**Kick-off: robot vacuum with roller mop**

We supply floor-care robots to a large appliance company, which sells them with a docking station it already makes. It wants 300,000 a year and reopens the price every January. Ex-works cost, with battery and without station, is to stay under 150 euros.

What its customers need:
- The robot passes between chair legs 390 mm apart and under furniture 110 mm above the floor. It weighs at most 4.2 kg empty.
- With its side against the skirting, it leaves at most 20 mm unmopped.
- On carpet, the wet mop stands at least 8 mm above the level the wheels run on. Over a spill, the dry brushes stand at least 4 mm clear.
- It crosses sills 18 mm high and drives at 0.25 m/s or more.
- Suction is at least 14 kPa with the inlet blocked. Power at full suction is 110 W, for 40 minutes, from a 14.4 V lithium pack.
- It carries 80 ml each of clean and dirty water.
- It notices a 10 N touch anywhere on its front half.
- It works indoors, among hair and wet dirt. IEC 60335-2-2 applies: the 12 mm test finger must not reach the fan, even with the dust bin out.

The station is fixed. Measured from the robot's centre and the floor:
- water nozzle: at the rear, 30 mm left, 34 mm up
- charging contacts: at the rear, 93 mm to either side, 26 to 40 mm up
- dust extraction: on the left side, 32 mm behind the centre, 77 mm up, through a 22 x 17 mm mouth

We mould plastics and assemble by hand with electric screwdrivers. Our largest press has 500 tonnes, and our toolroom builds straight slides but no collapsing cores.

## Design

**What the robot has to carry**

1. **Load cases.** I allow 3.7 kg for the robot and 0.3 kg for water, dust and a wet mop: 4.0 kg, or 39 N. Balance is worst with both tanks full and the mop lifted. The drive works hardest on a sill.

**Getting the mop to the skirting**

2. **Round body, wheels on its diameter.** It is 353 mm wide and turns within its own outline. A square-fronted body of that width reaches into corners, but its own corners sweep a radius of 250 mm, too much between chair legs 390 mm apart.

3. **The mop slides out sideways.** The wheel wells take the widest line, so the roller lies 95 mm behind the axle. The body's half width there is √(172² − 95²) = 143 mm, so a fixed roller would leave at least 33 mm unmopped. Instead, a carriage on two 4 mm steel rods moves the mop 45 mm to the right. The pile is then full to 162.5 mm from the centre, against the bumper's 176.5, which leaves 14 mm. A rack and a 14-tooth pinion give 0.1 N m / 7 mm = 14 N. The floor holds back about 6.5 N, the mop's weight plus 3 N of spring at a friction coefficient of 1.

4. **The roller's motor sits inside the roller.** Slid in, the mop carrier ends 3 mm from the bay's end wall, so no motor fits beyond it. A 24 mm planetary gearmotor in a cantilevered housing drives the roller from within. Floor friction asks for 6.5 N x 22.5 mm = 0.15 N m, and the motor is rated at 0.25. The rest is for the scraper.

5. **Cranks lift the mop and both brushes.** An 8 mm crank under a steel finger raises the mop 10 mm. Turned back, it lets go, and the roller floats 1.5 mm with the floor. Weight and spring need about 0.07 N m of the 0.1 available. The same gearmotor and crank raise the main brush about 5 mm and the side brush 5 mm.

**Air and water past the wheels**

6. **Brush ahead of the axle, bin above it, fan beside the bin.** Behind the bin the mop bay is in the way, so the exhaust goes right, over the wheel well, to eleven slots. The way over the well is about 32 x 10 mm, the tightest place in the duct. The fan is a bought 70 W brushless unit of 16.6 kPa. A grille with 5 mm gaps covers its inlet when the bin is out. The brush runs at 1,300 rpm through a 6.4:1 spur train on a swinging tray, and a silicone bellows joins tray and bin.

7. **Tanks at the rear, ballast at the front.** The clean tank faces the station's nozzle; the dirty one pulls out backward for rinsing. Full, they put 0.2 kg x 148 mm = 30 kg mm behind the axle. The battery already lies against the caster's recess and can't move forward, so a steel bar of 15 x 85 x 30 mm (0.30 kg) sits 111 mm ahead and gives back 33 kg mm.

**Sills, bumps and sight**

8. **Sprung wheel arms.** The belly is 11 mm above the floor and rises at 20 degrees, then at 11, to a rim at 22.3 mm, so a sill meets a ramp and not a wall. Each wheel hangs on an arm pivoted 64 mm ahead of the axle and drops about 26 mm to keep its grip.

9. **Brushed motors and moulded gears.** Three spur stages of 52.7:1 fill the arm itself. Peak torque of 0.8 N m gives 23 N at the 35 mm tyre. The last mesh then carries 0.8 / 0.0225 = 36 N, about 36 / (4.5 x 1 x 0.3) = 27 MPa at the nylon pinion's root, against roughly 40 MPa at which moist nylon 6 yields. Its life with heat and repeated peaks is still to be tested. Brushless wheel motors would be quieter, but they cost more and need costlier drivers.

10. **Lidar in the front, not in a turret.** A turret sees all round, but its lens must look over the 98 mm lid. With its cover it would end near 107 mm, leaving 3 mm under the furniture and less on a rug. Behind a slot in the bumper, the lidar sees the front half circle, less two narrow posts.

11. **One floating bumper, two switches.** It gives 3 mm backward against two springs of 1.2 N. A blow on a flank swings it about the far peg, on to the near switch.

**Holding the price**

12. **Repeat parts.** Mop slide and lifts share one type of gearmotor, four in all, and the three lifts use the same crank. The first gear serves both wheels and the brush. The rod clamp also holds the ballast.

**Leads and hoses**

13. The two hoses to the mop lie in rolling U-bends, and its leads hang in loops, so the slide pulls on neither. Wheel leads cross near the arm pivots. Sockets that take the same plug have the same pin-out, so a swapped lead shorts nothing.

**Making**

- Chassis, covers, bumper, bin and ducts: moulded ABS, 2.4 mm walls in chassis and top cover and about 2 mm elsewhere. The chassis covers about 900 cm²; at 40 MPa it needs about 370 tonnes.
- Wheel arm and brush gear cases: glass-filled nylon, drawn along the gear shafts so that the seats of bearing and gear pins come from one mould half.
- Gears: acetal and nylon, moulded; motor pinions hobbed from brass.
- Mop carriage: acetal, which slides on steel without grease. Mop carrier and roller tube: PC-ABS.
- Without collapsing cores, the roller tube and brush core are cored from both ends, and the clean tank is a tub with a welded lid.
- Clamps, straps, keepers and scraper: flat stainless blanks with no bends.
- Bought: motors, fan, pumps, battery, sensors, bearings, screws.

**Assembly and service**

1. Build the wheel arms, brush tray, side brush drive and mop carrier on the bench.
2. Fit the mop to the chassis, then wheels, caster and brush tray from below.
3. From above, fit the side brush drive, most sensors, ballast, pumps, clean tank, fan, ducts and main board.
4. Plug in the battery from below. Plug in the button's lead and fit the top cover.
5. Push on the bumper; the bottom cover's pegs then hold it.
6. Add side brush, roller, dirty tank, bin and lid.

The owner removes bin, dirty tank, roller and main brush without tools. The battery comes out after the side brush and six cover screws.

**Check against the brief**

- 390 mm and 110 mm gaps: met, 353 wide and 98 high.
- Mass 4.2 kg: not shown yet. 3.7 kg is my allowance; the pieces' masses must still be added up.
- Unmopped strip 20 mm: met, 14 mm.
- Mop 8 mm up: met, 9.9 mm.
- Brushes 4 mm clear: met for the main brush, about 5 mm, though the rubber lip behind it clears only about 3.5 mm. Unless the buyer exempts the lip, its edge must come up 0.5 mm. The side bristles may droop; to be tested, and if they do, they must be stiffer.
- 18 mm sill: to be tested.
- 0.25 m/s: met, 0.30 m/s.
- 14 kPa: the fan gives 16.6; leakage at the mouth is to be tested.
- 110 W: to be tested. With the mop lifted and stopped, the ratings of fan, brushes, wheels and sensors add up to 112 W, but the wheels seldom draw theirs.
- 40 minutes: to be tested; by its rating, a new pack gives 14.4 V x 6.4 Ah / 112 W = 49 minutes.
- 80 ml of water: clean tank met, about 1,840 mm² x 56 mm = 103 ml. The dirty tank's float should shut at about 95 ml; to be tested.
- 10 N touch: I expect about 6 N; to be tested.
- Test finger: met, 5 mm gaps. The other clauses of IEC 60335-2-2 are to be tested.
- Hair and wet dirt: to be tested. A comb strips the main brush, labyrinths guard the wheels, and a lip seal and a bung guard the roller's motor.
- Station: met. The water port lies 30 mm left and 34 mm up, the contacts 93 mm out and 26 to 40 mm up, and the 22 x 17 mm dust port 32 mm behind the centre and 77 mm up.
- 150 euros, 300,000 a year: not costed. Suppliers' prices, moulding cycles and assembly times must be worked out before release. Brushed wheel motors, repeated parts and flat stampings serve it.

Weak spots that stay open:
- While the mop presses down, the right wheel keeps only an estimated 8 to 9 N, so it may slip first. If it does on a wet floor, the mop needs a softer spring.
- With full tanks and the mop lifted, the robot would rear at an estimated 1.6 m/s², so the controller must limit acceleration.
- The large bearings sit in moulded seats, which scatter more than a bearing fit should. The mould's core pins must be corrected to the first mouldings.
- The first gear's pin is pressed only about 2 mm into the arm case and relies on its second seat in the cover. Its tilt at peak torque must be worked out.

design.py (build123d, millimetres) builds the pieces and their assembly, and ends with product, the parts list, where each made piece names the folder of its shop programs. Its other words: bodies: what moves as one, the first standing still; joins: how the copies of a body hold; joints: a tree, each at 0 in the pose drawn; stops: copies that meet at the end of a range; couples: gears, screws, belts and cables; followers: pushed along until they touch; rolls: how it runs on the floor; springs: their two ends; cables: drawn only; order: each copy with the way it comes from, and how far; show: about six seconds of the product at work; along: threaded on before the wire is fixed; bends: pressed aside as the other moves; yearly: how many are made in a year; spec: the ratings, loads, sizes and flows of such a product; drives: what moves each axis; tools: tool points with their payload. Part 1 of 5:

FILE: design.py
"""Robot vacuum with a sliding roller mop. +x is forward, +y its left; the housings share the robot's origin, under the middle of the wheel axle."""
import math
from functools import cache

from build123d import *


SIDES = (1, -1)  # left, right
DRAFT, LEAD_IN = 0.6, 0.4
WALL, THIN = 2.4, 2  # chassis and top cover; all smaller mouldings
COVE, THIN_COVE, ROOT = 1.2, 0.9, 0.5  # inside corners: between walls of the chassis, between those of smaller mouldings, and at ribs and bosses
SHUT_OFF = 3  # draft of the edges along which a mould's halves shut on each other
GATE_ROOM = 0.5  # kept free over a gate's mark
KNURL_GRIP, DOWEL_GRIP, JOURNAL_GRIP, FLAT_GRIP = 0.04, 0.03, 0.06, 0.06  # interference of knurled pins, gear pins, bearings, and shafts with a flat
BIG, SMALL = 2.9, 2.2  # thread-forming screws
PILOT, CLEAR, BOSS = {BIG: 2.3, SMALL: 1.75}, {BIG: 3.2, SMALL: 2.5}, {BIG: 6.4, SMALL: 5}


def polar(centre, r, angle):
    return centre[0] + r * math.cos(math.radians(angle)), centre[1] + r * math.sin(math.radians(angle))


# Body
BODY_R, RIM_R, LIP_R, HEIGHT = 172, 175, 176.5, 98
BELLY_Z, FLAT_R, COVER_R, COVER_EDGE_Z, RIM_Z, WALL_Z, TOP_Z = 11, 138, 163, 20, 22.3, 24.5, 92
DECK_Z, DECK_R = 26, 162.5
DECK_TOP = DECK_Z + WALL
BUTT_R = 1.5  # a bay's outer corner where it butts on its neighbour's wall
BULKHEAD_X = -48.1  # the bottom cover ends here
NOTCH = ((-21, 186), (-2, 158))  # the rear wall turns in behind the bumper's ends
COVER_SCREWS, COVER_SEAT_Z = [(121, -64), (121, 64), (75, -85), (-28, 150), (-28, -150), (72, 106)], 19.5
TOWERS, TOWER_Z = [(-78, 80), (-143, 77), (-143, -77), (92, -80), (104, 96), (-8, 151.5), (-8, -151.5)], 80
LABEL = (66, 100, -54, 54)
WEEP_SLOTS, EXHAUST, RIM_SEAM_ANGLE = [(-146, 29), (-146, -29)], (-85.5, 84.5), 155.5  # the left slot is the clean tank's overflow
VENTS, VENT_X, VENT_Z, VENT_PITCH = 11, (-40.5, -19), 29.5, 4.2
LID, LID_R, LID_MAGNETS, LID_NOTCH = (-60, 55, -106, 106), 22, [(0, 88), (0, -88)], (-17, 12)
COVER_GATE, LID_GATE = (-21.5, -16.5, BODY_R - 2.2, BODY_R - 0.6), (LID[0], LID[0] + 1.6, -2.5, 2.5)  # under their rims, each over a dimple
DUST_WALL, DUST_WALL_Z = (104, 132, -77, 76), 50.5
BUTTON, BUTTON_ARM, BUTTON_PLAY, BUTTON_TRAVEL, TACT_H = (102, 0), 34, 0.25, 0.3, 2.5
BUTTON_BOARD, BUTTON_BOARD_Z, BUTTON_SCREWS = (80, 118, -19, 19), 83.4, [(84.5, 14.5), (84.5, -14.5), (114, 0)]
MAIN_SWITCH, MAIN_SWITCH_Z, MAIN_SWITCH_HOLES, MAIN_SWITCH_TRAVEL = (30, -52), 86, 19, 3  # under the lid
WEIGHT, WEIGHT_H = (104, 119, -28, 57), 30  # flat bar; it keeps the caster down while the tanks are full and the mop is lifted

# Bumper; it floats on two pegs: a blow on a flank swings it about the far peg, on to the near switch
BUMPER_END_X, BUMPER_TRAVEL, BAND_R, STRIP_R = 4, 3, 157, 164
BUMPER_TAB_Y, BUMPER_PEG_X, BUMPER_PEG_W, BUMPER_SPRING = 72, (125, 131), 2.2, 13
BUMPER_SWING, BUMPER_SIDE_PLAY = 0.7, 1.8
BUMPER_LEDGE_X, BUMPER_LEDGE_Y, BUMPER_LEDGE_Z = (0, 16), (159.5, 167.4), 25  # over the strips' ends: they carry the robot when it is lifted by its bumper
LIDAR_SLOT, CAMERA_SLOT = (99, 40, 57), (47, 76)  # half width, from, to
MULLIONS = (-74, 74)
EDGE_ANGLE, EDGE_WINDOW, EDGE_RECESS = -78.5, (12.5, 55, 30, 62), 3.5
STRIP_ANGLES, STRIP_DIMPLES = {"long": (-30.5, 90), "short": (-90, -60.5)}, (64, 38, -64)

# Sensors
CLIFF_R, CLIFF_SIZE, CLIFF_TAB, CLIFF_TOP = 156.5, (8, 26), 17, 33
CLIFFS = [(17, -1), (-17, 1), (78, 1), (-78, -1), (122.5, 1)]  # bearing, and the side of its screw
CARPET, CARPET_D = (119, -46), 12
LIDAR, LIDAR_Z, LIDAR_SCREWS = (141, 0), 40, [(127, 19), (127, -19)]
CAMERA_X, CAMERA_Z, CAMERA_SCREWS = 159, 55, [(137, 30), (137, -30)]
EDGE_R, EDGE_SCREW, EDGE_PEG, EDGE_Z = 156.5, (30, -142), (35, -142), 76.9
BEACON_X, BEACON_SCREW_Y, BEACON_PEG_Y, BEACON_Z, BEACON_EYE = -129.5, 96, 102, 36, (101.5, 48)  # they see the station while the robot backs in
SPEAKER, SPEAKER_D = (117, 78), 20
BUMPER_SWITCH_ANGLE, BUMPER_SWITCH_R, SWITCH_H, SWITCH_HOLES, PEG_HOLE = 27, 158.8, 5.8, 6.5, 2.3

# Gears: module, teeth, profile shift
PINION, FIRST_WHEEL = (0.6, 12, 0.3), (0.6, 46, -0.3)
FIRST_PINION, SECOND_WHEEL = (0.8, 12, 0.3), (0.8, 44, -0.3)
SECOND_PINION, AXLE_GEAR = (1, 12, 0.3), (1, 45, -0.3)
IDLER, BRUSH_GEAR = (0.8, 32, -0.3), (0.8, 20, 0.3)
SLIDE_PINION = (1, 14, 0.25)
GEAR_PIN, PIN_FLOOR, SECOND_RECESS, BACKLASH = 3, 0.9, 1.8, 0.15
MOTORS, PINION_W = {370: (24.4, 31, 2, 6.4, 3, 17), 385: (27.7, 38, 2.3, 10, 2.5, 16)}, 4.5  # by frame size: can, length, shaft, boss, screws and their spacing


def apart(a, b):
    return a[0] * (a[1] + b[1]) / 2


# Wheels; places on the arms are (x, z). The springs keep the tyres down over sills; on a flat floor, the robot's weight presses the arms home.
WHEEL_R, TREAD_ROOT_R, RIM_OUT_R, TREAD_BLOCKS = 35, 31.5, 29.3, 18
WHEEL_Y, WHEEL_W = 104, 22
AXLE, PIVOT, ARM_DROP = (0, WHEEL_R), (64, 28), 23
WHEEL_TRAIN = (31, -7, 27)  # bearings from each shaft to the next
SECOND_AT = polar(AXLE, apart(AXLE_GEAR, SECOND_PINION), WHEEL_TRAIN[0])
FIRST_AT = polar(SECOND_AT, apart(SECOND_WHEEL, FIRST_PINION), WHEEL_TRAIN[1])
WHEEL_MOTOR_AT = polar(FIRST_AT, apart(FIRST_WHEEL, PINION), WHEEL_TRAIN[2])
ARM_LOBES = [(AXLE, 26.5), (SECOND_AT, 21), (FIRST_AT, 17), (WHEEL_MOTOR_AT, 13.6)]
ARM_Y, ARM_SPLIT_Y, ARM_OUT_Y, GEAR_Y = 127, 134, 141.2, 129.8
ARM_SCREWS = [polar(AXLE, 28.5, 119), polar(FIRST_AT, 19, 100), polar(FIRST_AT, 19, -25)]
HORN_PEG, SPRING_Y, SPRING_POST_X, HORN_SLOT = (68, 82.5), 135.5, -10.5, (43.3, 71)
BRACKET_Y, BRACKET_Z, BRACKET_SCREW_X, BRACKET_SCREW_Y = 120, 33, 85, 7
PIVOT_PIN, CASTER_PIN, IDLE_PIN = (4, 35), (2, 22), (3, 16)  # knurled
WELL_Y, WELL_ROOF = (101, 144), 72.5
WHEEL_SWITCH = (36.2, 123)

# Caster
CASTER, CASTER_HOLE_R, CASTER_TRAIL, CASTER_R, CASTER_W, STEM_D, CASTER_BUSH_Z = (129, 0), 26, 14.5, 10, 17, 4, 36
CASTER_RIM_W = CASTER_W - 2 * GATE_ROOM  # only the hub runs on the fork, and the gate's mark on the rim stands clear

# Main brush
BRUSH, BRUSH_R, CORE_R, BRUSH_HALF, BRUSH_TWIST, BRUSH_ROWS, BRUSH_PHASE = (35, 19), 19, 10.5, 75, 64, 3, -82
BRUSH_HOLE, MOUTH = (-12, 60.5, -96, 96), (17, 54.5, 77.5)
TRAY_PIVOT, TRAY_LIFT, TRAY_HALF, TRAY_Z, TRAY_BOX_Z, GUARD_Z = (-6, 18.3), 8.4, 82, 9.6, 19, 7
LATCH_Y, LATCH_X, GUARD_WINDOWS = (34, 58), (-6.5, 4.5), (-68, 0, 68)
TRAY_FLOAT, LEDGE_Z, GUARD_HOOK_Y, BEAD = 2, 12.1, 70, (58.6, 11)
KEEPER_SCREWS, KEEPER_Z = [(-19.5, s * 98.3) for s in SIDES], 16.2  # steel plates under the tray's pivots
LIP_T, LIP_Z, DOVETAIL = 0.8, (0.5, 9.5), (4.4, 2.6, 12.3)  # the lip behind the brush; foot, neck and the neck's radius of the strips' roots
THROAT, THROAT_Z, BELLOWS_Z, BRUSH_ROOF, BRUSH_MOTOR_ROOF = (20, 36, -24, 24), 45, 41.9, 48.5, 60
BRUSH_TRAIN = (125, 175, 160)
IDLER_AT = polar(BRUSH, apart(BRUSH_GEAR, IDLER), BRUSH_TRAIN[0])
BRUSH_FIRST_AT = polar(IDLER_AT, apart(IDLER, FIRST_PINION), BRUSH_TRAIN[1])
BRUSH_MOTOR_AT = polar(BRUSH_FIRST_AT, apart(FIRST_WHEEL, PINION), BRUSH_TRAIN[2])
BRUSH_LOBES = [(BRUSH, 11.8), (IDLER_AT, 16.2), (BRUSH_FIRST_AT, 17), (BRUSH_MOTOR_AT, 14.5)]
BRUSH_GEAR_Y, BRUSH_LID_Y = 84.8, 93.1
BRUSH_PINS = [(BRUSH_FIRST_AT, TRAY_HALF + PIN_FLOOR - 2), (IDLER_AT, TRAY_HALF + PIN_FLOOR)]  # place, and foot
BRUSH_LID_SCREWS, GEAR_CASE_SCREWS = [(43.5, 30), (13.5, 53.5), (-12.5, 26.5)], [(51, 22.5), (10.5, 14.5)]

# Side brush
SIDE_BRUSH, SIDE_LIFT, DISH = (112, -114), 5, ((33, 22), (37.5, 15), (61, BELLY_Z))
HUB_R, HUB_Z, SLEEVE_R, SLEEVE_Z, TUFT_AT = 10, 9, 12.5, (24.5, 35.5), (15, 12.5)
HOLDER_Z, HOLDER_GUIDES, HOLDER_BUSH_Z, SIDE_SPOT_FACE = (36.5, 39), [(102.5, -97), (122.5, -97)], 49, 0.4

# Mop, slid out
ROLLER, ROLLER_R, ROLLER_Y, TUBE_R = (-95, 22.5), 22.5, (-165, 10), 17
MOP_SLIDE, MOP_LIFT = 45, 10
MOP_FLOAT, GLIDES_Y, TROUGH_LIP_X = 1.5, (-100, -5), -73.3
BAY, BAY_END_Y, BAY_ROOF = (-123, -50.5), 64, 70
CARRIER, CARRIER_Y, CARRIER_Z, TRIM_Y, TRIM_Z = (-120.5, -55), (-172, 16), (12.5, 55), -160, 58.9
BLOCK_X, BLOCK_Z = -74, 33  # the carrier's corner beside the end cover
TROUGH, TROUGH_TOP, TROUGH_RIBS, LATCH_POCKET_Y, MOP_LATCH_TRAVEL = (-70.6, -57.4), 26, [-122 + 20 * k for k in range(7)], -143, 3
SCRAPER_Z, SCRAPER_SCREWS = 30, [(-62, y) for y in (-140, -95, -50, -10)]
MANIFOLD, NOZZLES, CLEAN_PORT, DIRTY_PORT, LEAD_PORT = (-86, -76, -156, 6), 8, (-81, 1), (-66, 1), (-74, 10.5)
TRIM_SCREWS, MOP_MAGNETS, DRIVE_SCREWS = [(-97, 49.7), (-66, 49.7)], [(-79, 48), (-111, 46)], [(-109.5, 45.5), (-68, 38)]
DRIVE_FACE_Y, WEB_Y, BUNG_Y, ROLLER_LEAD = -53, -72, (3, 8), (-94, 27)
FOOT_SCREWS, END_RIBS_Z = [(ROLLER[0] + s * 16.5, 16) for s in SIDES], (20, 31)  # under the roller's axis, where the floor's push draws the drive off its wall
FOOT_NUT_Y = CARRIER_Y[1] - 3.3
CARRIAGE, CARRIAGE_Z, RODS_X, ROD_Z, ROD_Y, ROD_D = (-101.5, -54, -112, -22), 65, (-90.5, -58.5), 75.5, (-119, 31), 4
MOP_GUIDES, MOP_BUSH_Z, MOP_SPRING, MOP_SPRING_Z, HOSE_WAY = [(-68, -104), (-68, -27)], 75, (-68.5, -86), 82, (-85, -62.8)

# Lifts: one gearmotor, crank and finger each
CRANK_R, CRANK_PIN, CRANK_DIP, CRANK_Z = 8, 4, 39, (5, 9, 16)
PLATE_T, FINGER_REACH, STRAP_HOLES, GUIDE_D, GUIDE_L, GUIDE_SLACK = 1.2, 16, 17.6, 3, 28, 0.4
LIFT_MOTORS = {"brush": (50.5, 52, 60), "side": (120, -72.5, 42), "mop": (-74.5, -64, 76)}  # faces; the shafts point to the right
FINGERS = {"brush": (35, 38.5, 0), "side": (112.5, -98, 90), "mop": (-81.5, -89.5, 90)}  # screw, and bearing of the tip
SLIDE_MOTOR, RACK_X, RACK_END_Y = (-103.5, -75, 78), (CARRIAGE[0], CARRIAGE[0] + 5), -126
N20_L, ENCODER_L = 24, 8

# Air
BIN, BIN_FLOORS, BIN_STEP_X, BIN_TOP = (-46, 50, -33, 33), (29.5, 52.5), 6, 93.6
BIN_CATCH_Z, BIN_CATCH_W = 85.7, 8
FAN, FAN_R, FAN_Y, DUCT_TOP, DUCT_SCREWS = (-20, 57), 25, -39, 87, [(-8, -110), (16, -70)]
FAN_SHROUD_L, FAN_INLET_R, FAN_LIP_R = 37, 15, 23
GRILLE_FLANGE, GRILLE_DEPTH, GRILLE_GRIP, GRILLE_BARS, GRILLE_BAR_W, GRILLE_PITCH = (19, 1.2), 4, 0.8, 4, 1.4, 6.4
EMPTYING, EMPTYING_SCREW, PICK_UP_Y, PICK_UP_Z = (-45, -18.5, 66, 87.4), (-14.5, 110), 12, 47  # a way of 16 mm, as at the throat, from the bin's floor to the station
EMPTYING_EAR_Z, FLAP_RIM_Y, FLAP_T, DUCT_FOAM = WELL_ROOF + WALL + 3, BIN[3] + 1.1, 1.5, 3

# Water
TANK_X, TANK_Y, TANK_Z, VALVE = -129.5, (1.3, 68), (24.8, 84.7), (-155, -45)
DOCK_X, DOCK_PORTS, DOCK_Z, TANK_SCREWS, REFILL, OUTLET = -119, (-22, -11), 79, [(-120, 22), (-120, 46)], (30, 34), (-135, 31)
DOCK_BORE, DOCK_GROOVE, SEAL_X = 7.4, 5.1, -126.9  # they squeeze a 5 x 1.5 O-ring by 23%
DOCK_SCREW, TANK_GRIP = (DOCK_X, 0.5), (-154, -sum(TANK_Y) / 2)
PORT_D, PORT_L, REFILL_X, REFILL_BORE, OVERFLOW_Z, LID_SKIRT = 4, 5, -168.3, 5.7, 82.5, 2.8
FLOAT, FLOAT_Z, FLOAT_TRAVEL = (-138.2, DOCK_PORTS[1]), (58, 70), 5  # it shuts the air port at about 95 ml
LEVEL_Z = (27, 55)  # feet of the clean and the dirty tank's sensors
LEVEL_W, LEVEL_H, LEVEL_FOAM = 10, 12, 3
PUMPS, PUMP_D, PUMP_Z = [(-104, 92), (-67, 112)], 21, 22

# Electrics
BATTERY, BATTERY_ROOF, BATTERY_PLUG = (66.9, 98.4, -65, 85), 62, (76, 92, 74.6, 80.6)
BATTERY_BAY, CELL_FOAM = (65, 100.3, -66.6, 86.6), 2  # foam on either side leaves the pouches room to swell
BOARD, BOARD_Z, BOARD_T, BOARD_SCREWS = (57, 124, -72, 74), 70, 1.6, [(x, y) for x in (71, 95) for y in (-54, 52)]
CONTACT_ANGLE, CONTACT_SCREW_R, CONTACT_Z, CONTACT_W, CONTACT_T = 147, 162, (26, 40), 12, 0.5
CONTACT_REACH, CONTACT_TAIL, CONTACT_BEND = BODY_R - 0.4 - CONTACT_SCREW_R, 4, 1
PLUGS = {  # the main board's sockets: middle, and bearing of the row of pins. Those that take the same plug have the same pin-out
    "battery": (84, 54.5, 180), "fan": (70.5, -40.5, -90), "dock": (61.5, 44, 90), "pumps": (61.5, 31, 90), "rear cliff": (61.5, 19, 90),
    "roller": (61.5, 11, 90), "mop lift": (61.5, 0.5, 90), "mop slide": (61.5, -12, 90), "main brush": (61.5, -23.5, 90), "brush lift": (61.5, 56, 90),
    "left cliff": (62, 69, 0), "left drop": (70, 69, 0), "left wheel": (103, 68.5, 0), "right cliff": (62, -67, 0), "right drop": (69.5, -67, 0), "edge": (78, -67, 0),
    "right wheel": (91, -67, 0), "side brush": (104, -67, 0), "left bumper": (115.5, 60, 90), "speaker": (115.5, 51, 90), "lidar": (115.5, 40, 90),
    "front left cliff": (115.5, 29, 90), "front right cliff": (115.5, -25, 90), "carpet": (115.5, -34, 90), "side lift": (115.5, -45, 90), "right bumper": (115.5, -57, 90),
    "camera": (120, 0, 90), "button": (86, -27, 0), "main switch": (61.5, -57, 90), "rear sensors": (80, 23, 0)}
VH_REACH, VH_WIRE_Z = 16, 4.5  # the side-entry JST VH plugs of battery and fan, mated
BUTTON_PLUG = (83.5, -4, 90)

SPRINGS = {"arm": (0.7, 7), "bumper": (0.35, 3.5), "mop": (0.6, 7.5), "latch": (0.35, 4)}  # wire, outer diameter


def finger_z(lift):
    return LIFT_MOTORS[lift][2] - CRANK_R * math.sin(math.radians(CRANK_DIP)) + CRANK_PIN / 2


def motor_screws(size, at, bearing):
    return [polar(at, MOTORS[size][5] / 2, bearing + turn) for turn in (90, -90)]


def cliff_screw(angle, side):
    return polar(polar((0, 0), CLIFF_R, angle), CLIFF_TAB, angle + 90 * side)


def strap_screws(face, bearing):
    """Beside a gearmotor whose shaft points along the bearing."""
    return [polar(polar(face, -10, bearing), STRAP_HOLES / 2, bearing + turn) for turn in (90, -90)]


ROD_SCREWS = [(x, y) for y in (ROD_Y[0] - 4, ROD_Y[1] + 4) for x in RODS_X]
BRACKET_SCREWS = [(BRACKET_SCREW_X, s * BRACKET_Y + k * BRACKET_SCREW_Y) for s in SIDES for k in SIDES]
CONTACT_SCREWS = [polar((0, 0), CONTACT_SCREW_R, s * CONTACT_ANGLE) for s in SIDES]
WEIGHT_SCREWS = [(sum(WEIGHT[:2]) / 2, y) for y in (WEIGHT[2] - 3.4, WEIGHT[3] + 3.4)]
MAIN_SWITCH_SCREWS = [polar(MAIN_SWITCH, s * MAIN_SWITCH_HOLES / 2, 90) for s in SIDES]
BEACON_SCREWS = [(BEACON_X, s * BEACON_SCREW_Y) for s in SIDES]
SWITCHES = [*[(*polar((0, 0), BUMPER_SWITCH_R, s * BUMPER_SWITCH_ANGLE), 34, 0, s) for s in SIDES],
            *[(WHEEL_SWITCH[0], s * WHEEL_SWITCH[1], WELL_ROOF + WALL + 2.8, 0, s) for s in SIDES]]  # middle, seat, bearing, side of the lever's tip
SWITCH_SCREWS, SWITCH_PEGS = ([(*polar((x, y), way * SWITCH_HOLES / 2, bearing + 90 * s), z) for x, y, z, bearing, s in SWITCHES] for way in SIDES)


# ---- Sketches

def outline(points, r=0, grow=0):
    """A polygon, grown by so much, with its corners rounded: r for all, or a point's third number."""
    flat = [Vector(*p[:2]) for p in points]
    hand = math.copysign(1, sum(a.cross(b).Z for a, b in zip(flat, flat[1:] + flat[:1])))
    normals = [(b - a).normalized().cross(Vector(0, 0, hand)) for a, b in zip(flat, flat[1:] + flat[:1])]
    corners = [p + (a + b) * (grow / (1 + a.dot(b))) for p, a, b in zip(flat, normals[-1:] + normals, normals)]
    with BuildSketch() as sketch:
        Polygon(*corners[::int(hand)], align=None)
        for corner, point in zip(corners, points):
            if radius := point[2] if len(point) > 2 else r:
                fillet(sketch.vertices().sort_by_distance(corner)[0], radius)
    return sketch.sketch


def corners_of(x0, x1, y0, y1):
    return [(x0, y0), (x1, y0), (x1, y1), (x0, y1)]


def rect(x0, x1, y0, y1, r=0, grow=0):
    return outline(corners_of(x0, x1, y0, y1), r, grow)


def bar(at, length, width, angle=0, r=0):
    return rect(-length / 2, length / 2, -width / 2, width / 2, r).moved(Location((*at[:2], 0), angle))


def slot(at, length, width, angle=0):
    with BuildSketch() as sketch:
        with Locations(at):
            SlotOverall(length, width, angle)
    return sketch.sketch


def disc(at, r):
    return lobes([(at, r)])


def lobes(circles, inset=0, blend=0):
    """Circles run together, with blends where they meet."""
    with BuildSketch() as sketch:
        for at, r in circles:
            with Locations(at):
                Circle(r - inset)
        if blend:
            on = lambda v: sum(abs(math.dist((v.X, v.Y), at) - r + inset) < 1e-4 for at, r in circles)
            fillet([v for v in sketch.vertices() if on(v) > 1], blend + inset)
    return sketch.sketch


def hexagon(flats):
    return outline([polar((0, 0), flats / math.sqrt(3), 60 * k) for k in range(6)])


def flatted(d, across):
    """A shaft's D section."""
    return disc((0, 0), d / 2) & rect(-d, d, -d, across - d / 2)


def flatted_bore(d):
    return flatted(d - FLAT_GRIP, d - 0.5 - FLAT_GRIP)


def toothed(gear):
    """Involute teeth of 20 degrees, the first on +x."""
    module, count, shift = gear
    pitch, pressure = module * count / 2, math.radians(20)
    base, tip, root = pitch * math.cos(pressure), pitch + module * (1 + shift), pitch - module * (1.25 - shift)
    involute = lambda a: math.tan(a) - a
    thick = module * (math.pi / 2 + 2 * shift * math.tan(pressure) - BACKLASH / 2)
    half = lambda r: math.degrees(thick / 2 / pitch + involute(pressure) - involute(math.acos(min(base / r, 1))))
    start, step = max(base, root), 360 / count
    with BuildSketch() as sketch:
        with BuildLine():
            for k in range(count):
                at = lambda r, side: polar((0, 0), r, k * step + side * half(r))
                for side in SIDES:
                    ThreePointArc(at(start, side), at((start + tip) / 2, side), at(tip, side))
                    if root < base:
                        Line(at(root, side), at(base, side))
                Line(at(tip, -1), at(tip, 1))
                Line(at(root, 1), polar((0, 0), root, (k + 1) * step - half(root)))
        make_face()
    return sketch.sketch


# ---- Features. Sketches lie in (x, y) for the axis "z", in (x, z) for "y" and in (y, z) for "x".

PLANES = {"z": (Plane.XY, 1), "y": (Plane.XZ, -1), "x": (Plane.YZ, 1)}


def prisms(sketches, start, end, axis="z", draft=DRAFT, r=0):
    """Extrusions that have the sketch's size at start, and narrow toward end, where r rounds them."""
    plane, sign = PLANES[axis]
    solids = []
    for sketch in sketches if isinstance(sketches, list) else [sketches]:
        for face in sketch.faces():
            solid = Solid.extrude(face, (0, 0, sign * (end - start)))
            if draft:
                sides = [f for f in solid.faces() if f.bounding_box().size.Z > 0.01]
                solid = solid.draft(sides, Plane.XY, draft * math.copysign(1, sign * (end - start)))
            if r:
                solid = solid.fillet(r, max(solid.faces(), key=lambda f: abs(f.center().Z)).edges())
            solids.append(solid.moved(plane.location * Pos(0, 0, sign * start)))
    return solids


def pad(sketches, start, end, axis="z", draft=DRAFT, r=0):
    add(prisms(sketches, start, end, axis, draft, r))


def pocket(sketches, start, end, axis="z", draft=DRAFT, r=0):
    add(prisms(sketches, start, end, axis, draft, r), mode=Mode.SUBTRACT)


def inside_corners(piece, level, axis="z"):
    """The edges in which walls stand on the floors, or hang from the roofs, at that level."""
    plane, sign = PLANES[axis]
    corners = ShapeList()
    for floor in piece.faces().filter_by(plane).filter_by(lambda f: abs(f.center().dot(plane.z_dir) - sign * level) < 0.001):
        normal = floor.normal_at()
        corners += [e for e in floor.edges() if any(piece.part.is_inside(e @ 0.5 + (normal + s * normal.cross(e % 0.5)) * 0.05) for s in SIDES)]
    return corners


def upright_corners(piece, least):
    """The inside corners, so high or more, in which walls butt square on each other."""
    tall = piece.edges().filter_by(GeomType.LINE).filter_by(lambda e: e.length > least and abs((e % 0.5).Z) > 0.99)
    return tall.filter_by(lambda e: sum(piece.part.is_inside(e @ 0.5 + Vector(polar((0, 0), 0.05, a))) for a in range(45, 360, 90)) == 3)


def cones(places, d, start, end, axis="z", draft=DRAFT):
    plane, sign = PLANES[axis]
    length, way = abs(end - start), plane.z_dir * math.copysign(1, sign * (end - start))
    feet = [Plane(plane.from_local_coords((*at[:2], sign * start)), z_dir=way) for at in places]
    if not draft:
        return [Solid.make_cylinder(d / 2, length, foot) for foot in feet]
    return [Solid.make_cone(d / 2, d / 2 - length * math.tan(math.radians(draft)), length, foot) for foot in feet]


def posts(places, d, start, end, axis="z", draft=DRAFT):
    add(cones(places, d, start, end, axis, draft))


def holes(places, d, start, end, axis="z", draft=DRAFT):
    add(cones(places, d, start, end, axis, draft), mode=Mode.SUBTRACT)


def lead_ins(places, d, mouth, floor, axis="z"):
    holes(places, d + 2 * LEAD_IN, mouth, mouth + math.copysign(LEAD_IN + 0.05, floor - mouth), axis, 45)


def seats(places, d, mouth, floor, axis="z"):
    """Parallel bores with a lead-in, for bearings, pins and magnets."""
    holes(places, d, mouth, floor, axis, 0)
    lead_ins(places, d, mouth, floor, axis)


def journal(at, d, root, tip, axis="z"):
    """Parallel, with a lead-in at its tip."""
    shoulder = tip - math.copysign(LEAD_IN, tip - root)
    turn([(0, root), (d / 2, root), (d / 2, shoulder), (d / 2 - LEAD_IN, tip), (0, tip)], at, axis)


def bosses(places, screw, foot, top, axis="z", through=0):
    """Screw bosses with their pilot holes. Long ones are relieved from behind, through a wall of that thickness."""
    way, grip = math.copysign(1, top - foot), 2.8 * screw
    posts(places, BOSS[screw], top, foot, axis, -DRAFT)
    long = through and abs(top - foot) + through > grip + 3
    pilots = cones(places, PILOT[screw] + 0.08, top, top - way * (grip + 0.5) if long else foot - way * (through + 0.1), axis)
    reliefs = cones(places, screw + 0.8, foot - way * (through + 0.1), top - way * grip, axis) if long else []
    add(pilots + reliefs, mode=Mode.SUBTRACT)


def peg(at, foot, seat):
    """A seat with a peg, which keeps a unit from turning about its screw."""
    add(cones([at], 4, seat, foot, draft=-DRAFT) + cones([at], PEG_HOLE - 0.2, seat - 0.1, seat + 1.8))


def bores(places, d, start, end):
    """Holes for pins: a parallel land from start, and a drafted relief from the other end."""
    land = start + math.copysign(7.4, end - start)
    holes(places, d, start, land, draft=0)
    holes(places, d + 0.35, end, land)


def revolved(profile, at=(0, 0), axis="z", span=(0, 360)):
    """A profile of (radius, place along the axis[, corner radius]) turned about that axis."""
    solid = Solid.revolve(outline(profile).face().moved(Plane.XZ.location), span[1] - span[0], Axis.Z).rotate(Axis.Z, span[0])
    return solid.moved({"z": Pos(*at), "y": Pos(at[0], 0, at[1]) * Rot(-90, 0, 0), "x": Pos(0, *at) * Rot(0, 90, 0)}[axis])


def turn(profile, at=(0, 0), axis="z", span=(0, 360), mode=Mode.ADD):
    add(revolved(profile, at, axis, span), mode=mode)


def cradle(face, bearing, floor, through):
    """Two saddles and two screw bosses for an N20 gearmotor, and cheeks behind its gearbox."""
    pad([bar(polar(polar(face, -9.85, bearing), 6.2, bearing + turn), 1.3, 2.2, bearing) for turn in (90, -90)], face[2] - 3.7, floor - 0.5, draft=-DRAFT)
    pad([bar(polar(face, -back, bearing), 1.6, 11, bearing) for back in (3, 17)], face[2] - 5, floor - 0.5, draft=-DRAFT)
    bosses(strap_screws(face, bearing), SMALL, floor - 0.5, face[2] + 5, through=through - 0.5)


def mirrored(part):
    with BuildPart() as other:
        add(part.mirror(Plane.XZ))
    return other.part


# ---- Body

def under_belly(lift=0):
    """All that lies under the belly's skin."""
    return revolved([(0, 0), (0, BELLY_Z + lift), (FLAT_R, BELLY_Z + lift), (COVER_R, COVER_EDGE_Z + lift), (RIM_R, RIM_Z + lift), (RIM_R + 9, RIM_Z + lift), (RIM_R + 9, 0)])


def under_dish(lift=0):
    """The dish in which the side brush turns."""
    return revolved([(0, 0), (0, DISH[0][1] + lift), *[(r + lift * 0.6, z + lift, COVE) for r, z in DISH[:2]], (DISH[2][0] + lift * 0.6, DISH[2][1] + lift),
                     (DISH[2][0] + 9, 9), (DISH[2][0] + 9, 0)], SIDE_BRUSH)


def ahead_of_notch(grow=0):
    (x0, y0), (x1, y1) = NOTCH
    return outline([(x0, y0), (x1, y1), (x1, -y1), (x0, -y0), (200, -y0), (200, y0)], grow=grow)


def front_bays():
    """Outline and roof of each bay that opens downward under the bottom cover"""
    (inner, outer), (x0, x1, y0, y1) = WELL_Y, BATTERY_BAY
    well = [(BULKHEAD_X, inner, BUTT_R), (36, inner), (36, 89), (77.5, 89, BUTT_R), (77.5, outer - 3), (73, outer), (BULKHEAD_X, outer, BUTT_R)]
    bracket_seat = [(66, inner + 0.3), (91, inner + 0.3), (91, 130), (82, 139), (66, 139)]
    half = inner - WALL
    return [*[([(x, s * y, *r) for x, y, *r in points], roof) for s in SIDES for points, roof in ((well, WELL_ROOF), (bracket_seat, BRACKET_Z))],
            ([(*at, BUTT_R) for at in corners_of(10, 62.6, -half, half)], BRUSH_ROOF),
            ([(-31, 40), (13, 40), (13, 80), (41, 80), (41, half - 0.3, BUTT_R), (-31, half - 0.3, BUTT_R)], BRUSH_MOTOR_ROOF),  # brush motor and gears
            ([(x0, y0, BUTT_R), (x1, y0), (x1, y1), (x0, y1, BUTT_R)], BATTERY_ROOF)]


def cliff_outline(angle, grow=0):
    return bar(polar((0, 0), CLIFF_R, angle), CLIFF_SIZE[0] + 2 * grow, CLIFF_SIZE[1] + 2 * grow, angle, 1.5 + grow)


MOP_BAY = [(BAY[1], -190), (BAY[1], BAY_END_Y, BUTT_R), (BAY[0] + 10, BAY_END_Y), (BAY[0], BAY_END_Y - 9), (BAY[0], -190)]


def inside_wall(play):
    return cones([(0, 0)], 2 * (BODY_R - WALL) + play, 0, TOP_Z)[0]


def bay_mouth():
    """The mop bay ends just inside the rear wall."""
    return cones([(0, 0)], 2 * (BODY_R - WALL + 1.4), 0, TOP_Z, draft=SHUT_OFF)[0]


def hose_way():
    """Notch in the mop bay's end wall."""
    return prisms(rect(HOSE_WAY[0] - 4, HOSE_WAY[1], BAY_END_Y - 2.5, BAY_END_Y + 6, 0, -0.2), CARRIER_Z[1] - 1, BAY_ROOF + WALL + 0.1, draft=-SHUT_OFF)[0]


def duct_way():
    """The emptying duct lies in the left wheel well's roof, behind the tyre."""
    return prisms(rect(*EMPTYING[:2], WELL_Y[0] - 5, WELL_Y[1] + 5, 0, 0.15), EMPTYING[2], WELL_ROOF + WALL + 0.1, draft=-SHUT_OFF)[0]


def fan_fence():
    """Stands before the fan's collar, from wall to wall, and is cut out round its lip."""
    return prisms(bar((FAN[0], FAN_Y + 3.5), 58.4, 1.4), BRUSH_ROOF, DECK_TOP - 1, draft=-DRAFT)[0] - cones([FAN], 2 * FAN_LIP_R + 0.6, FAN_Y, BIN[2], "y", 0)[0]

@cache
def make_chassis():
    bay_top, well_top, brush_top = BAY_ROOF + WALL, WELL_ROOF + WALL, BRUSH_ROOF + WALL
    with BuildPart() as rear:  # what stands on the belly's skin
        pad(outline(MOP_BAY, 3, WALL), BELLY_Z - 1, bay_top)
        add(bay_mouth(), mode=Mode.INTERSECT)
        pad(disc((0, 0), COVER_R + 2.9) & rect(BAY[1], 200, -200, 200), BELLY_Z - 1, DECK_TOP)
        posts(TOWERS[:1], 10, TOWER_Z, BELLY_Z, draft=-DRAFT)
        posts([(0, 0)], 2 * RIM_R, BELLY_Z - 1, BELLY_Z + WALL, draft=0)
        fillet(inside_corners(rear, BELLY_Z + WALL), COVE)
        posts([VALVE], 29, TANK_Z[0] - 0.1, BELLY_Z, draft=-DRAFT)
        pad(cliff_outline(CLIFFS[-1][0], 2.6), BELLY_Z, DECK_TOP)
        pad([bar((-142, y), 30, 1.5) for y in (-62, -10, 10, 58)], TANK_Z[0] - 0.05, BELLY_Z, draft=-DRAFT)  # tank runners
        pad([bar((-143, 0), 36, 1.3), bar((-133, -TANK_Y[1] - 1), 17, 1.3)], 36, BELLY_Z, draft=-DRAFT)
        pad([bar(polar((0, 0), BODY_R - 2.2, s * CONTACT_ANGLE), 2, CONTACT_W - 1, s * CONTACT_ANGLE) for s in SIDES], CONTACT_Z[1] - 1.5, COVER_EDGE_Z, draft=-DRAFT)
        posts(WEEP_SLOTS[:1], 12.6, TANK_Z[0] - 0.1, BELLY_Z, draft=-DRAFT)  # cup under the clean tank's overflow
        holes(WEEP_SLOTS[:1], 9.4, TANK_Z[0], BELLY_Z - 1)
        posts([EXHAUST], 4.4, BELLY_Z + 10, BELLY_Z, draft=-DRAFT)
        add(under_belly(1), mode=Mode.SUBTRACT)
        add(cones([(0, 0)], 2 * RIM_R - 0.4, 0, TOP_Z), mode=Mode.INTERSECT)
    with BuildPart() as cups:  # of the pumps
        posts(PUMPS, PUMP_D + 8.4, PUMP_Z + 12, BELLY_Z, draft=-DRAFT)
        holes(PUMPS, PUMP_D + 4.2, PUMP_Z + 12, PUMP_Z - 2)
        holes(PUMPS, PUMP_D + 1.5, PUMP_Z, BELLY_Z - 1)
    with BuildPart() as skirts:  # the bays' walls go on down to the bottom cover
        pad([outline(points, 3, WALL) for points, roof in front_bays() if roof > BRACKET_Z], DECK_Z + 1, BELLY_Z)
        pad(rect(BRUSH_HOLE[0] - 1, 20, -WELL_Y[0] + WALL, WELL_Y[0] - WALL, BUTT_R, THIN), DECK_Z + 1, BELLY_Z)
        posts([CASTER], 2 * CASTER_HOLE_R + 5.2, DECK_Z + 1, BELLY_Z)
        pad(rect(BATTERY_BAY[1] + 0.3, BATTERY_BAY[1] + 5.3, -15, 15), DECK_Z + 1, BELLY_Z)
        add([under_belly(THIN + 0.3), under_dish(THIN + 0.6)], mode=Mode.SUBTRACT)
        holes(COVER_SCREWS, 12, 0, COVER_SEAT_Z + THIN + 0.2)
        pocket([rect(62, 90, s * 130, s * 150) for s in SIDES], 0, DECK_Z + 2)  # room for the bumper's strips
    with BuildPart() as chassis:
        turn([(0, BELLY_Z), (FLAT_R, BELLY_Z), (COVER_R, COVER_EDGE_Z), (RIM_R, RIM_Z), (RIM_R - 0.1, WALL_Z), (BODY_R - 3.7, WALL_Z),
              (FLAT_R - 0.4, BELLY_Z + WALL), (0, BELLY_Z + WALL)])
        for post in [*cones(TOWERS[1:3], 10, TOWER_Z, BELLY_Z, draft=-DRAFT), *cups.solids()]:
            add(post - under_belly(1))
            fillet(chassis.edges(Select.NEW), COVE)
        add(rear.part)
        pocket(ahead_of_notch() - disc((0, 0), DECK_R), DECK_TOP + 1, 0)
        pocket(disc((0, 0), COVER_R + 0.5) & rect(BULKHEAD_X, 200, -200, 200), BELLY_Z - 2, DECK_Z)
        for points, roof in front_bays():
            pad(outline(points, 3, WALL), DECK_Z + 1, roof + WALL)
        add(skirts.part)
        for level in (DECK_Z, DECK_TOP, BRACKET_Z + WALL, brush_top, BRUSH_MOTOR_ROOF + WALL):  # coves, except at the deck's rim
            fillet(inside_corners(chassis, level).filter_by(lambda e: math.hypot((e @ 0.5).X, (e @ 0.5).Y) < DECK_R - 0.5), COVE)
        fillet(upright_corners(chassis, 20).filter_by(lambda e: e.center().X > BAY[1]), ROOT)
        posts(TOWERS[3:5], 10, TOWER_Z, DECK_Z + 1, draft=-DRAFT)
        fillet(chassis.edges(Select.NEW), THIN_COVE)
        posts(TOWERS[5:], 10, TOWER_Z, DECK_Z + 1, draft=-DRAFT)
        pad([bar((x, math.copysign(WELL_Y[1] + 3, y)), 7, 3.6) for x, y in TOWERS[5:]], DECK_Z + 1, WELL_ROOF)
        for points, roof in [*front_bays(), (MOP_BAY, BAY_ROOF)]:
            pocket(outline([at[:2] for at in points], 2), BELLY_Z - 1.5, roof, r=COVE)
        pocket([rect(BRUSH_HOLE[0] - 1, 20, -WELL_Y[0] + WALL + 0.1, WELL_Y[0] - WALL - 0.1, 2), disc(CASTER, CASTER_HOLE_R + 0.4)], BELLY_Z, DECK_Z, r=COVE)
        # Screws of the two covers
        holes(TOWERS, 7.4, BELLY_Z - 1, TOWER_Z - WALL)
        holes(TOWERS, CLEAR[BIG], TOWER_Z + 1, TOWER_Z - 3)
        posts(COVER_SCREWS[:-1], BOSS[BIG], COVER_SEAT_Z + THIN, DECK_Z + 1, draft=-DRAFT)
        holes(COVER_SCREWS[:-1], PILOT[BIG] + 0.1, COVER_SEAT_Z, COVER_SEAT_Z + 10.5)
        # Wheel arms: bracket screws, horn slots, spring posts, lead holes
        bosses(BRACKET_SCREWS, BIG, BRACKET_Z + 1, BRACKET_Z + 8, through=1)
        for s in SIDES:
            pocket(rect(*HORN_SLOT, s * (ARM_Y - 1), s * (SPRING_Y + 4.5), 1), well_top + 0.1, WELL_ROOF - 0.1)
            pocket(rect(67, 76, s * 90.5, s * 97.5, 1.5), well_top + 0.1, WELL_ROOF - COVE)
            guide, stop = STRIP_R - BUMPER_SIDE_PLAY, BUMPER_END_X - BUMPER_TRAVEL
            pad(outline([(-3, s * 159.5), (12, s * 159.5), (12, s * (guide - 0.4)), (stop, s * guide), (stop, s * 168), (-2, s * 168)]), DECK_Z + 1, RIM_Z + 0.1)  # guide and stop of the bumper's end
            pad(rect(*BUMPER_LEDGE_X, *[s * y for y in BUMPER_LEDGE_Y]), DECK_Z + 1, BUMPER_LEDGE_Z)
        posts([(SPRING_POST_X, s * SPRING_Y) for s in SIDES], 4, HORN_PEG[1] + 4, well_top - 1, draft=-DRAFT)
        # The brush tray's pivots lie in slots, which the keepers close
        for (x, y), roof in zip(KEEPER_SCREWS, (BRUSH_MOTOR_ROOF, DECK_Z)):
            add(cones([(x, y)], BOSS[SMALL], KEEPER_Z, roof + 0.5, draft=-DRAFT)[0] & prisms(bar((x, 0), 9, 2 * abs(y) + 2), 0, TOP_Z, draft=0)[0])
            pocket(rect(x - 4.3, TRAY_PIVOT[0] + 4.3, y - 3.5, y + 3.5), BELLY_Z, KEEPER_Z)
            pocket(bar((TRAY_PIVOT[0], y), 4.35, 7), KEEPER_Z - 1, TRAY_PIVOT[1] + 2.15)
        holes(KEEPER_SCREWS, PILOT[SMALL] + 0.08, KEEPER_Z, KEEPER_Z + 9)
        # Counterweight, main switch
        bosses(WEIGHT_SCREWS, SMALL, DECK_TOP - 1, DECK_TOP + WEIGHT_H, through=1.4)
        pad([rect(a, b, y - 0.7, y + 0.7) for a, b in ((BATTERY_BAY[1] + 1.5, WEIGHT[0] - 0.3), (WEIGHT[1] + 0.3, WEIGHT[1] + 3.3)) for y in (WEIGHT[2] + 3, WEIGHT[3] - 8)], DECK_TOP - 1, DECK_TOP + 8)
        bosses(MAIN_SWITCH_SCREWS, SMALL, brush_top - 1, MAIN_SWITCH_Z, through=1.4)
        # Caster bush, sensor seats, speaker
        posts([CASTER], 8.4, CASTER_BUSH_Z, DECK_Z + 1, draft=-DRAFT)
        holes([CASTER], STEM_D + 0.3, DECK_Z - 0.1, CASTER_BUSH_Z + 0.1)
        holes([CARPET], CARPET_D + 0.1, DECK_Z - 1, DECK_TOP + 1, draft=0)
        pocket([cliff_outline(angle, 0.3) for angle, _ in CLIFFS[:-1]], DECK_TOP + COVE, DECK_Z - COVE)
        pocket(cliff_outline(CLIFFS[-1][0], 0.6), BELLY_Z, DECK_TOP + 0.1)
        bosses([cliff_screw(*c) for c in CLIFFS[:-1]], SMALL, DECK_TOP - 1, CLIFF_TOP)
        bosses([cliff_screw(*CLIFFS[-1])], SMALL, COVER_EDGE_Z - 0.3, CLIFF_TOP)
        bosses(BEACON_SCREWS, SMALL, COVER_EDGE_Z + 1.5, BEACON_Z)
        for s in SIDES:
            peg((BEACON_X, s * BEACON_PEG_Y), RIM_Z, BEACON_Z)
        bosses(LIDAR_SCREWS, SMALL, DECK_TOP - 1, LIDAR_Z, through=1.4)
        bosses(CAMERA_SCREWS, BIG, DECK_TOP - 1, CAMERA_Z, through=1.4)
        posts([at[:2] for at in SWITCH_SCREWS[:2]], 7, DECK_Z, DECK_TOP)
        for screw, other, floor in zip([*SWITCH_SCREWS, (*EDGE_SCREW, EDGE_Z)], [*SWITCH_PEGS, EDGE_PEG], 2 * [DECK_TOP] + 3 * [well_top]):
            bosses([screw], SMALL, floor - 1, screw[2], through=1.4)
            peg(other[:2], floor - 1, screw[2])
        posts([SPEAKER], SPEAKER_D + 3.2, DECK_TOP - 1, DECK_TOP + 3)
        holes([SPEAKER], SPEAKER_D + 0.1, DECK_TOP + 3.1, DECK_TOP, draft=0)
        # Side brush and main brush lifts
        holes([SIDE_BRUSH], 2 * SLEEVE_R + 2, DECK_TOP + 1, DECK_Z - 1)
        posts(HOLDER_GUIDES, 6.6, HOLDER_Z[0], DECK_Z + 1, draft=-DRAFT)
        bores(HOLDER_GUIDES, GUIDE_D - KNURL_GRIP, HOLDER_Z[0], DECK_Z)
        lead_ins(HOLDER_GUIDES, GUIDE_D, HOLDER_Z[0], DECK_Z)
        cradle(LIFT_MOTORS["side"], -90, DECK_TOP, WALL)
        cradle(LIFT_MOTORS["brush"], -90, brush_top, WALL)
        pocket([rect(25, 40, FINGERS["brush"][1] - 4, FINGERS["brush"][1] + 4, 2), rect(42, 51, LIFT_MOTORS["brush"][1] - 17, LIFT_MOTORS["brush"][1] - 5, 1), rect(THROAT[0] - 7.5, THROAT[1] + 4.5, THROAT[2] - 4.5, THROAT[3] + 4.5, 4)], brush_top + 0.1, BRUSH_ROOF - 0.1)
        pocket(rect(-20, -8, 42, 49, 2), 63, 59.9)  # brush motor's lead
        # Air ducts, fan saddle, bin guides
        add(duct_way(), mode=Mode.SUBTRACT)
        bosses([DUCT_SCREWS[0], EMPTYING_SCREW], SMALL, well_top - 1, well_top + 3, through=1.4)
        bosses(DUCT_SCREWS[1:], SMALL, brush_top - 1, brush_top + 3, through=1.4)
        pad(bar((FAN[0], FAN_Y - 31), 20, 1.6), DECK_TOP - 1, FAN[1] - FAN_R - 2)
        pad(bar((FAN[0], FAN_Y - FAN_SHROUD_L - 1.3), 20, 1.6), DECK_TOP - 1, FAN[1] - FAN_R + 3)  # with the bin out, the fan stays between this rib and the fence
        add(fan_fence())
        pad([bar((x, 0), 1.6, 56) for x in (-38, -4)], DECK_TOP - 1, BIN_FLOORS[0])
        pad([bar((-20, BIN[3] + 0.2), 24, 1.4), bar((-20, FAN_Y - 8.2), 24, 1.4)], FAN[1] - FAN_R - 1, DECK_TOP - 1, draft=-DRAFT)
        # Mop bay's roof: carriage slot, hose way, rod seats, slide motor, tank dock
        pocket(rect(CARRIAGE[0] - 0.5, CARRIAGE[1] + 0.5, CARRIAGE[2], CARRIAGE[3] + MOP_SLIDE, 1) + rect(RACK_X[0] - 0.5, RACK_X[1] + 0.5, RACK_END_Y - 1, CARRIAGE[2] + 2, 1),
               bay_top + 0.1, BAY_ROOF - 0.1, draft=0)
        (x0, x1), wide = HOSE_WAY, ROD_Y[1] + 10
        pocket(outline([(x0, 0), (x1, 0), (x1, BAY_END_Y), (x0 - 4, BAY_END_Y), (x0 - 4, wide), (x0, wide)]), bay_top + 0.1, BAY_ROOF - 0.1)
        add(hose_way(), mode=Mode.SUBTRACT)
        pad([rect(BAY[0] - 0.3, CARRIER[0] - 0.3, y - 0.7, y + 0.7) for y in GLIDES_Y], COVER_EDGE_Z, BAY_ROOF + 0.5, draft=-DRAFT)  # the floor's drag bears here, and not on the lift's pins
        for y, way in zip(ROD_Y, SIDES):
            pad([bar((x, y + way * 1.2), 7.6, 8.6) for x in RODS_X], bay_top - 1, ROD_Z + ROD_D / 2)
            pocket([bar((x, y + way * 4 - way * 0.2), ROD_D + 0.15, 8) for x in RODS_X], ROD_Z + ROD_D / 2 + 0.1, ROD_Z - ROD_D / 2)
        bosses(ROD_SCREWS, SMALL, bay_top - 1, ROD_Z + ROD_D / 2, through=1.4)
        cradle(SLIDE_MOTOR, 0, bay_top, WALL)
        pad(rect(DOCK_X - 3, DOCK_X + 3, DOCK_PORTS[0] - 7.5, DOCK_PORTS[1] + 7.5), bay_top - 1, bay_top + 2.6)
        pocket(rect(DOCK_X - 1.2, DOCK_X + 1.2, DOCK_PORTS[0] - 5.5, DOCK_PORTS[1] + 5.5), bay_top + 3, bay_top, draft=0)
        bosses([DOCK_SCREW], SMALL, bay_top - 1, DOCK_Z, through=1.4)
        bosses(TANK_SCREWS, SMALL, bay_top - 1, TANK_Z[1], through=1.4)
        # Drain valve's rosette and the blank beside it, which both run out to the rim; seams, weep slots and the air pump's exhaust
        holes([VALVE], 24, BELLY_Z, TANK_Z[0] - 2.5)
        posts([VALVE], 18.4, TANK_Z[0] - 1, COVER_EDGE_Z - 1)
        holes([VALVE], 15, COVER_EDGE_Z - 2, TANK_Z[0] - 2.5)
        holes([VALVE, *[polar(VALVE, 5, 72 * k) for k in range(5)]], 3.8, TANK_Z[0] + 1, COVER_EDGE_Z)
        keyholes = [disc((VALVE[0], s * VALVE[1]), 12) + bar((VALVE[0] - 12, s * VALVE[1]), 24, 16) for s in SIDES]
        seams = [bar(polar((0, 0), BODY_R, s * RIM_SEAM_ANGLE), 10, 1.5, s * RIM_SEAM_ANGLE) for s in SIDES]
        add([mark & under_belly(0.6) for mark in prisms([plan - disc(VALVE, 10.5) for plan in keyholes] + seams, 0, DECK_Z)], mode=Mode.SUBTRACT)
        pocket([bar(at, 7, 2.6, r=1.2) for at in WEEP_SLOTS], COVER_EDGE_Z, BELLY_Z)
        holes([EXHAUST], 2.3, BELLY_Z + 10, BELLY_Z - 0.1)
        pocket(rect(*COVER_GATE, 0.5, 0.3), WALL_Z, WALL_Z - GATE_ROOM)
        # Board, battery plug, charging contacts
        bosses(BOARD_SCREWS, BIG, BATTERY_ROOF + 1, BOARD_Z)
        pocket(rect(*BATTERY_PLUG, 0, 0.1), BATTERY_ROOF + WALL + 0.1, BATTERY_ROOF - 0.1, draft=0)
        posts(CONTACT_SCREWS, BOSS[BIG], CONTACT_Z[1], COVER_EDGE_Z + 0.9, draft=-DRAFT)
        holes(CONTACT_SCREWS, PILOT[BIG] + 0.15, CONTACT_Z[1], WALL_Z)
    return chassis.part


@cache
def make_bottom_cover():
    wheel_hole = [(-42, 102), (40, 102), (40, 143), (-26, 143), (-26, 128.5), (-42, 128.5)]
    with BuildPart() as inside:  # dish and the bumper's pegs
        add(under_dish(THIN))
        add(cones([(0, 0)], 2 * COVER_R - 0.3, 0, DECK_Z), mode=Mode.INTERSECT)
        pad([bar((sum(BUMPER_PEG_X) / 2, s * BUMPER_TAB_Y), BUMPER_PEG_X[1] - BUMPER_PEG_X[0], BUMPER_PEG_W) for s in SIDES], DECK_Z - 0.2, BELLY_Z, draft=-DRAFT)
        pocket(outline([(BUMPER_PEG_X[1] - 1, DECK_Z + 0.3), (BUMPER_PEG_X[1] + 0.5, DECK_Z + 0.3), (BUMPER_PEG_X[1] + 0.5, DECK_Z - 1.2)]), -BUMPER_TAB_Y - 2, BUMPER_TAB_Y + 2, "y", 0)  # lead-in
        pad([bar((BUMPER_PEG_X[1] + dx, s * BUMPER_TAB_Y), 1.6, width) for s in SIDES for dx, width in ((3, 7), (-2, 6))], RIM_Z - 0.2, BELLY_Z, draft=-DRAFT)
        add(under_belly(0.8), mode=Mode.SUBTRACT)
    with BuildPart() as cover:
        turn([(0, BELLY_Z), (FLAT_R, BELLY_Z), (COVER_R, COVER_EDGE_Z), (COVER_R - 0.05, COVER_EDGE_Z + THIN), (FLAT_R - 0.3, BELLY_Z + THIN), (0, BELLY_Z + THIN)])
        add([well - under_belly(0.8) for well in cones(COVER_SCREWS, 10.4, COVER_SEAT_Z + THIN, BELLY_Z, draft=-DRAFT)])
        fillet(cover.edges(Select.NEW), THIN_COVE)
        add(inside.part)
        add(under_dish(), mode=Mode.SUBTRACT)
        pocket(rect(-200, BULKHEAD_X + 0.3, -200, 200), DECK_Z, 0)
        pocket([rect(*BRUSH_HOLE, 1.5), *[outline([(x, s * y) for x, y in wheel_hole], 1) for s in SIDES],
                *[cliff_outline(angle, 0.6) for angle, _ in CLIFFS[:-1]], disc(CASTER, CASTER_HOLE_R), disc(CARPET, CARPET_D / 2 + 0.6),
                disc(SIDE_BRUSH, HUB_R + 1.2)], BELLY_Z - 1, DECK_Z)
        holes(COVER_SCREWS, 7, BELLY_Z - 1, COVER_SEAT_Z)
        holes(COVER_SCREWS, CLEAR[BIG], COVER_SEAT_Z - 1, DECK_Z)
        pocket(rect(*LABEL, 3), BELLY_Z - 1, BELLY_Z + 0.3)
        add([seam & under_belly(0.4) for seam in prisms([rect(-40.5, -39.5, s * 130, s * 170) for s in SIDES], 0, DECK_Z)], mode=Mode.SUBTRACT)
    return cover.part


def wall_outline(inset):
    with BuildSketch() as sketch:
        Circle(BODY_R + 0.7 - inset)
        add(ahead_of_notch(inset), mode=Mode.SUBTRACT)
        fillet([v for v in sketch.vertices() if abs(v.Y) > BODY_R - 5], 7 - inset)
    return sketch.sketch


def crown(inset):
    return revolved([(0, 0), (0, TOP_Z - inset), (BAND_R - 4, TOP_Z - inset), (BODY_R - 2.5, TOP_Z - 1.6 - inset), (BODY_R + 3, TOP_Z - 6 - inset), (BODY_R + 3, 0)])


def button_outline(grow=0):
    corners = [p for a in (60, 180, 300) for tip in [polar(BUTTON, BUTTON_ARM, a)]
               for p in ((*polar(BUTTON, 5.8, a - 60), 4), (*polar(tip, 5, a - 90), 4 + grow), (*polar(tip, 5, a + 90), 4 + grow))]
    return outline(corners, grow=grow)


def vent_slots():
    return prisms([rect(*VENT_X, z - 1, z + 1, 0.9) for z in (VENT_Z + k * VENT_PITCH for k in range(VENTS))], -BODY_R - 8, -BODY_R + 8, "y", 0)


def emptying_port():
    return prisms(rect(*EMPTYING, 1, -THIN), BODY_R + 8, BODY_R - 11, "y")


def beacon_windows():
    return cones([(s * BEACON_EYE[0], BEACON_EYE[1]) for s in SIDES], 7, -BODY_R - 8, BEACON_X, "x")


def opening(x0, x1, top, r):
    """A doorway in a wall, wider at its foot."""
    return outline([(x0 - 0.3, 0), (x1 + 0.3, 0), (x1 - 0.7, top, r), (x0 + 0.7, top, r)])


def open_front():
    return prisms(rect(-14, NOTCH[1][0] + 5, -162.5, 162.5), 0, TOP_Z - WALL, draft=SHUT_OFF) + cones([(0, 0)], 2 * (COVER_R + 4.8), 0, DECK_TOP + 0.2, draft=SHUT_OFF)


def mop_doorway():
    return prisms(opening(*BAY, BAY_ROOF - 0.4, 6), -BODY_R - 8, -105, "y", 0)


def tank_doorways():
    """For the dirty tank and the refill port."""
    return prisms([opening(-TANK_Y[1] - 1.1, -TANK_Y[0] + 1.1, TANK_Z[1] + THIN + 0.3, 1), opening(REFILL[0] - 6.5, REFILL[0] + 6.5, REFILL[1] + 6, 5)], -BODY_R - 8, -150, "x", 0)


def grip_notch():
    """A finger reaches the dirty tank's grip."""
    return prisms(rect(-BODY_R - 9, TANK_GRIP[0] + 6, TANK_GRIP[1] - 10, TANK_GRIP[1] + 10, 4), TOP_Z + 1, TANK_Z[1] + THIN, draft=SHUT_OFF)


def contact_doorways():
    return prisms([bar(polar((0, 0), BODY_R, s * CONTACT_ANGLE), 12, CONTACT_W + 1, s * CONTACT_ANGLE) for s in SIDES], CONTACT_Z[1] + 1, WALL_Z - 1, draft=-SHUT_OFF)


@cache
def make_top_cover():
    front_r = BAND_R - 4
    with BuildPart() as room:
        pad(wall_outline(WALL), WALL_Z - 1, TOP_Z)
        add(crown(WALL), mode=Mode.INTERSECT)
    with BuildPart() as dust_wall:  # behind the lidar slot and the side brush
        x0, x1, y0, y1 = DUST_WALL
        pad(outline([(x0, y0 - 0.6), (x1 + 0.6, y0 - 0.6, 3), (x1 + 0.6, y1), (x1 - 0.6, y1), (x1 - 0.6, y0 + 0.6, 1.8), (x0, y0 + 0.6)]), DUST_WALL_Z, TOP_Z - WALL + 0.1, draft=-DRAFT)
        pad(rect(*DUST_WALL, grow=3), TOP_Z - WALL, TOP_Z - WALL / 2)
        fillet(inside_corners(dust_wall, TOP_Z - WALL), COVE)
        pocket(rect(*DUST_WALL, grow=4) - disc((0, 0), front_r - 1), TOP_Z - 4.5, TOP_Z, draft=0)
    with BuildPart() as cover:
        pad(wall_outline(0), WALL_Z, TOP_Z + 1)
        add(crown(0), mode=Mode.INTERSECT)
        add(room.part, mode=Mode.SUBTRACT)
        for way in open_front():
            add(way, mode=Mode.SUBTRACT)
        posts([(0, 0)], 2 * front_r - 3, TOP_Z - WALL, TOP_Z, draft=0)
        turn([(front_r - 4, TOP_Z), (front_r, TOP_Z, 1), (front_r + 0.1, TOP_Z - 2.8), (STRIP_R, TOP_Z - 2.8), (STRIP_R + 0.05, TOP_Z - 5), (front_r - 2.2, TOP_Z - 5),
              (front_r - 2.3, TOP_Z - WALL), (front_r - 4, TOP_Z - WALL)], span=(-90.2, 90.2))
        add(dust_wall.part)
        # Seat of the lid, and the bin's well
        pad(rect(*LID, LID_R + 7, 7), TOP_Z - 0.4, TOP_Z + 1.6, draft=70)
        pocket(rect(*LID, LID_R + 0.4, 0.4) + rect(*LID_NOTCH, LID[2] - 9, 0), TOP_Z + 2, TOP_Z)
        pocket(rect(*LID_GATE, 0.5, 0.3), TOP_Z, TOP_Z - GATE_ROOM)
        well = rect(*BIN, 5, 0.8) + rect(BIN[0] - 2.9, BIN[1] + 2.9, -7, 7, 1) + rect(BIN[0] - 0.8, EMPTYING[1] + 1.6, 0, FLAP_RIM_Y + 0.8, 1)
        pocket([well, button_outline(0.25), bar(MAIN_SWITCH, 4.6, 4.6 + MAIN_SWITCH_TRAVEL, r=1)], TOP_Z + 1, TOP_Z - 3)
        add(grip_notch(), mode=Mode.SUBTRACT)
        posts(LID_MAGNETS, 9.4, TOP_Z - 1, TOP_Z - 4.5)
        seats(LID_MAGNETS, 6.05, TOP_Z, TOP_Z - 3)
        bosses(TOWERS, BIG, TOP_Z - 3.4, TOWER_Z)
        posts(TOWERS, BOSS[BIG] + 0.1, TOP_Z - 3.5, TOP_Z - 2.1, draft=-DRAFT)
        bosses(BUTTON_SCREWS, SMALL, TOP_Z - 1.8, BUTTON_BOARD_Z + BOARD_T)
        # Ways through the dust wall, for the lidar and the camera's lead
        pocket([opening(-23, 23, CAMERA_Z + 1, 2), opening(-5, 5, 84, 3)], DUST_WALL[1] - 3, DUST_WALL[1] + 3, "x", 0)
        add(mop_doorway() + tank_doorways() + contact_doorways() + vent_slots() + emptying_port() + beacon_windows(), mode=Mode.SUBTRACT)
    return cover.part


def fingertip_notch():
    return prisms(opening(*LID_NOTCH, TOP_Z + 3, 2), LID[2] - 1, LID[2] + 4, "y", 0)[0]


@cache
def make_lid():
    with BuildPart() as lid:
        pad(rect(*LID, LID_R), TOP_Z, HEIGHT, draft=6)
        fillet(lid.faces().sort_by(Axis.Z)[-1].edges(), 2.5)
        pocket(rect(*LID, LID_R - THIN, -THIN), TOP_Z, HEIGHT - THIN, draft=10, r=ROOT)
        add(fingertip_notch(), mode=Mode.SUBTRACT)
        posts(LID_MAGNETS, 9, HEIGHT - 1, TOP_Z + 0.1)
        seats(LID_MAGNETS, 6.05, TOP_Z + 0.1, TOP_Z + 3.1)
    return lid.part


@cache
def make_button():
    with BuildPart() as button:
        pad(button_outline(), TOP_Z - WALL - BUTTON_PLAY, TOP_Z + 0.4)
        pad(button_outline(1.5), TOP_Z - WALL - BUTTON_PLAY, TOP_Z - WALL - 1.2)
        pocket(button_outline(-1.5), TOP_Z - 5, TOP_Z - 1.2)
        posts([BUTTON], 2.2, TOP_Z - 1, BUTTON_BOARD_Z + BOARD_T + TACT_H)
    return button.part
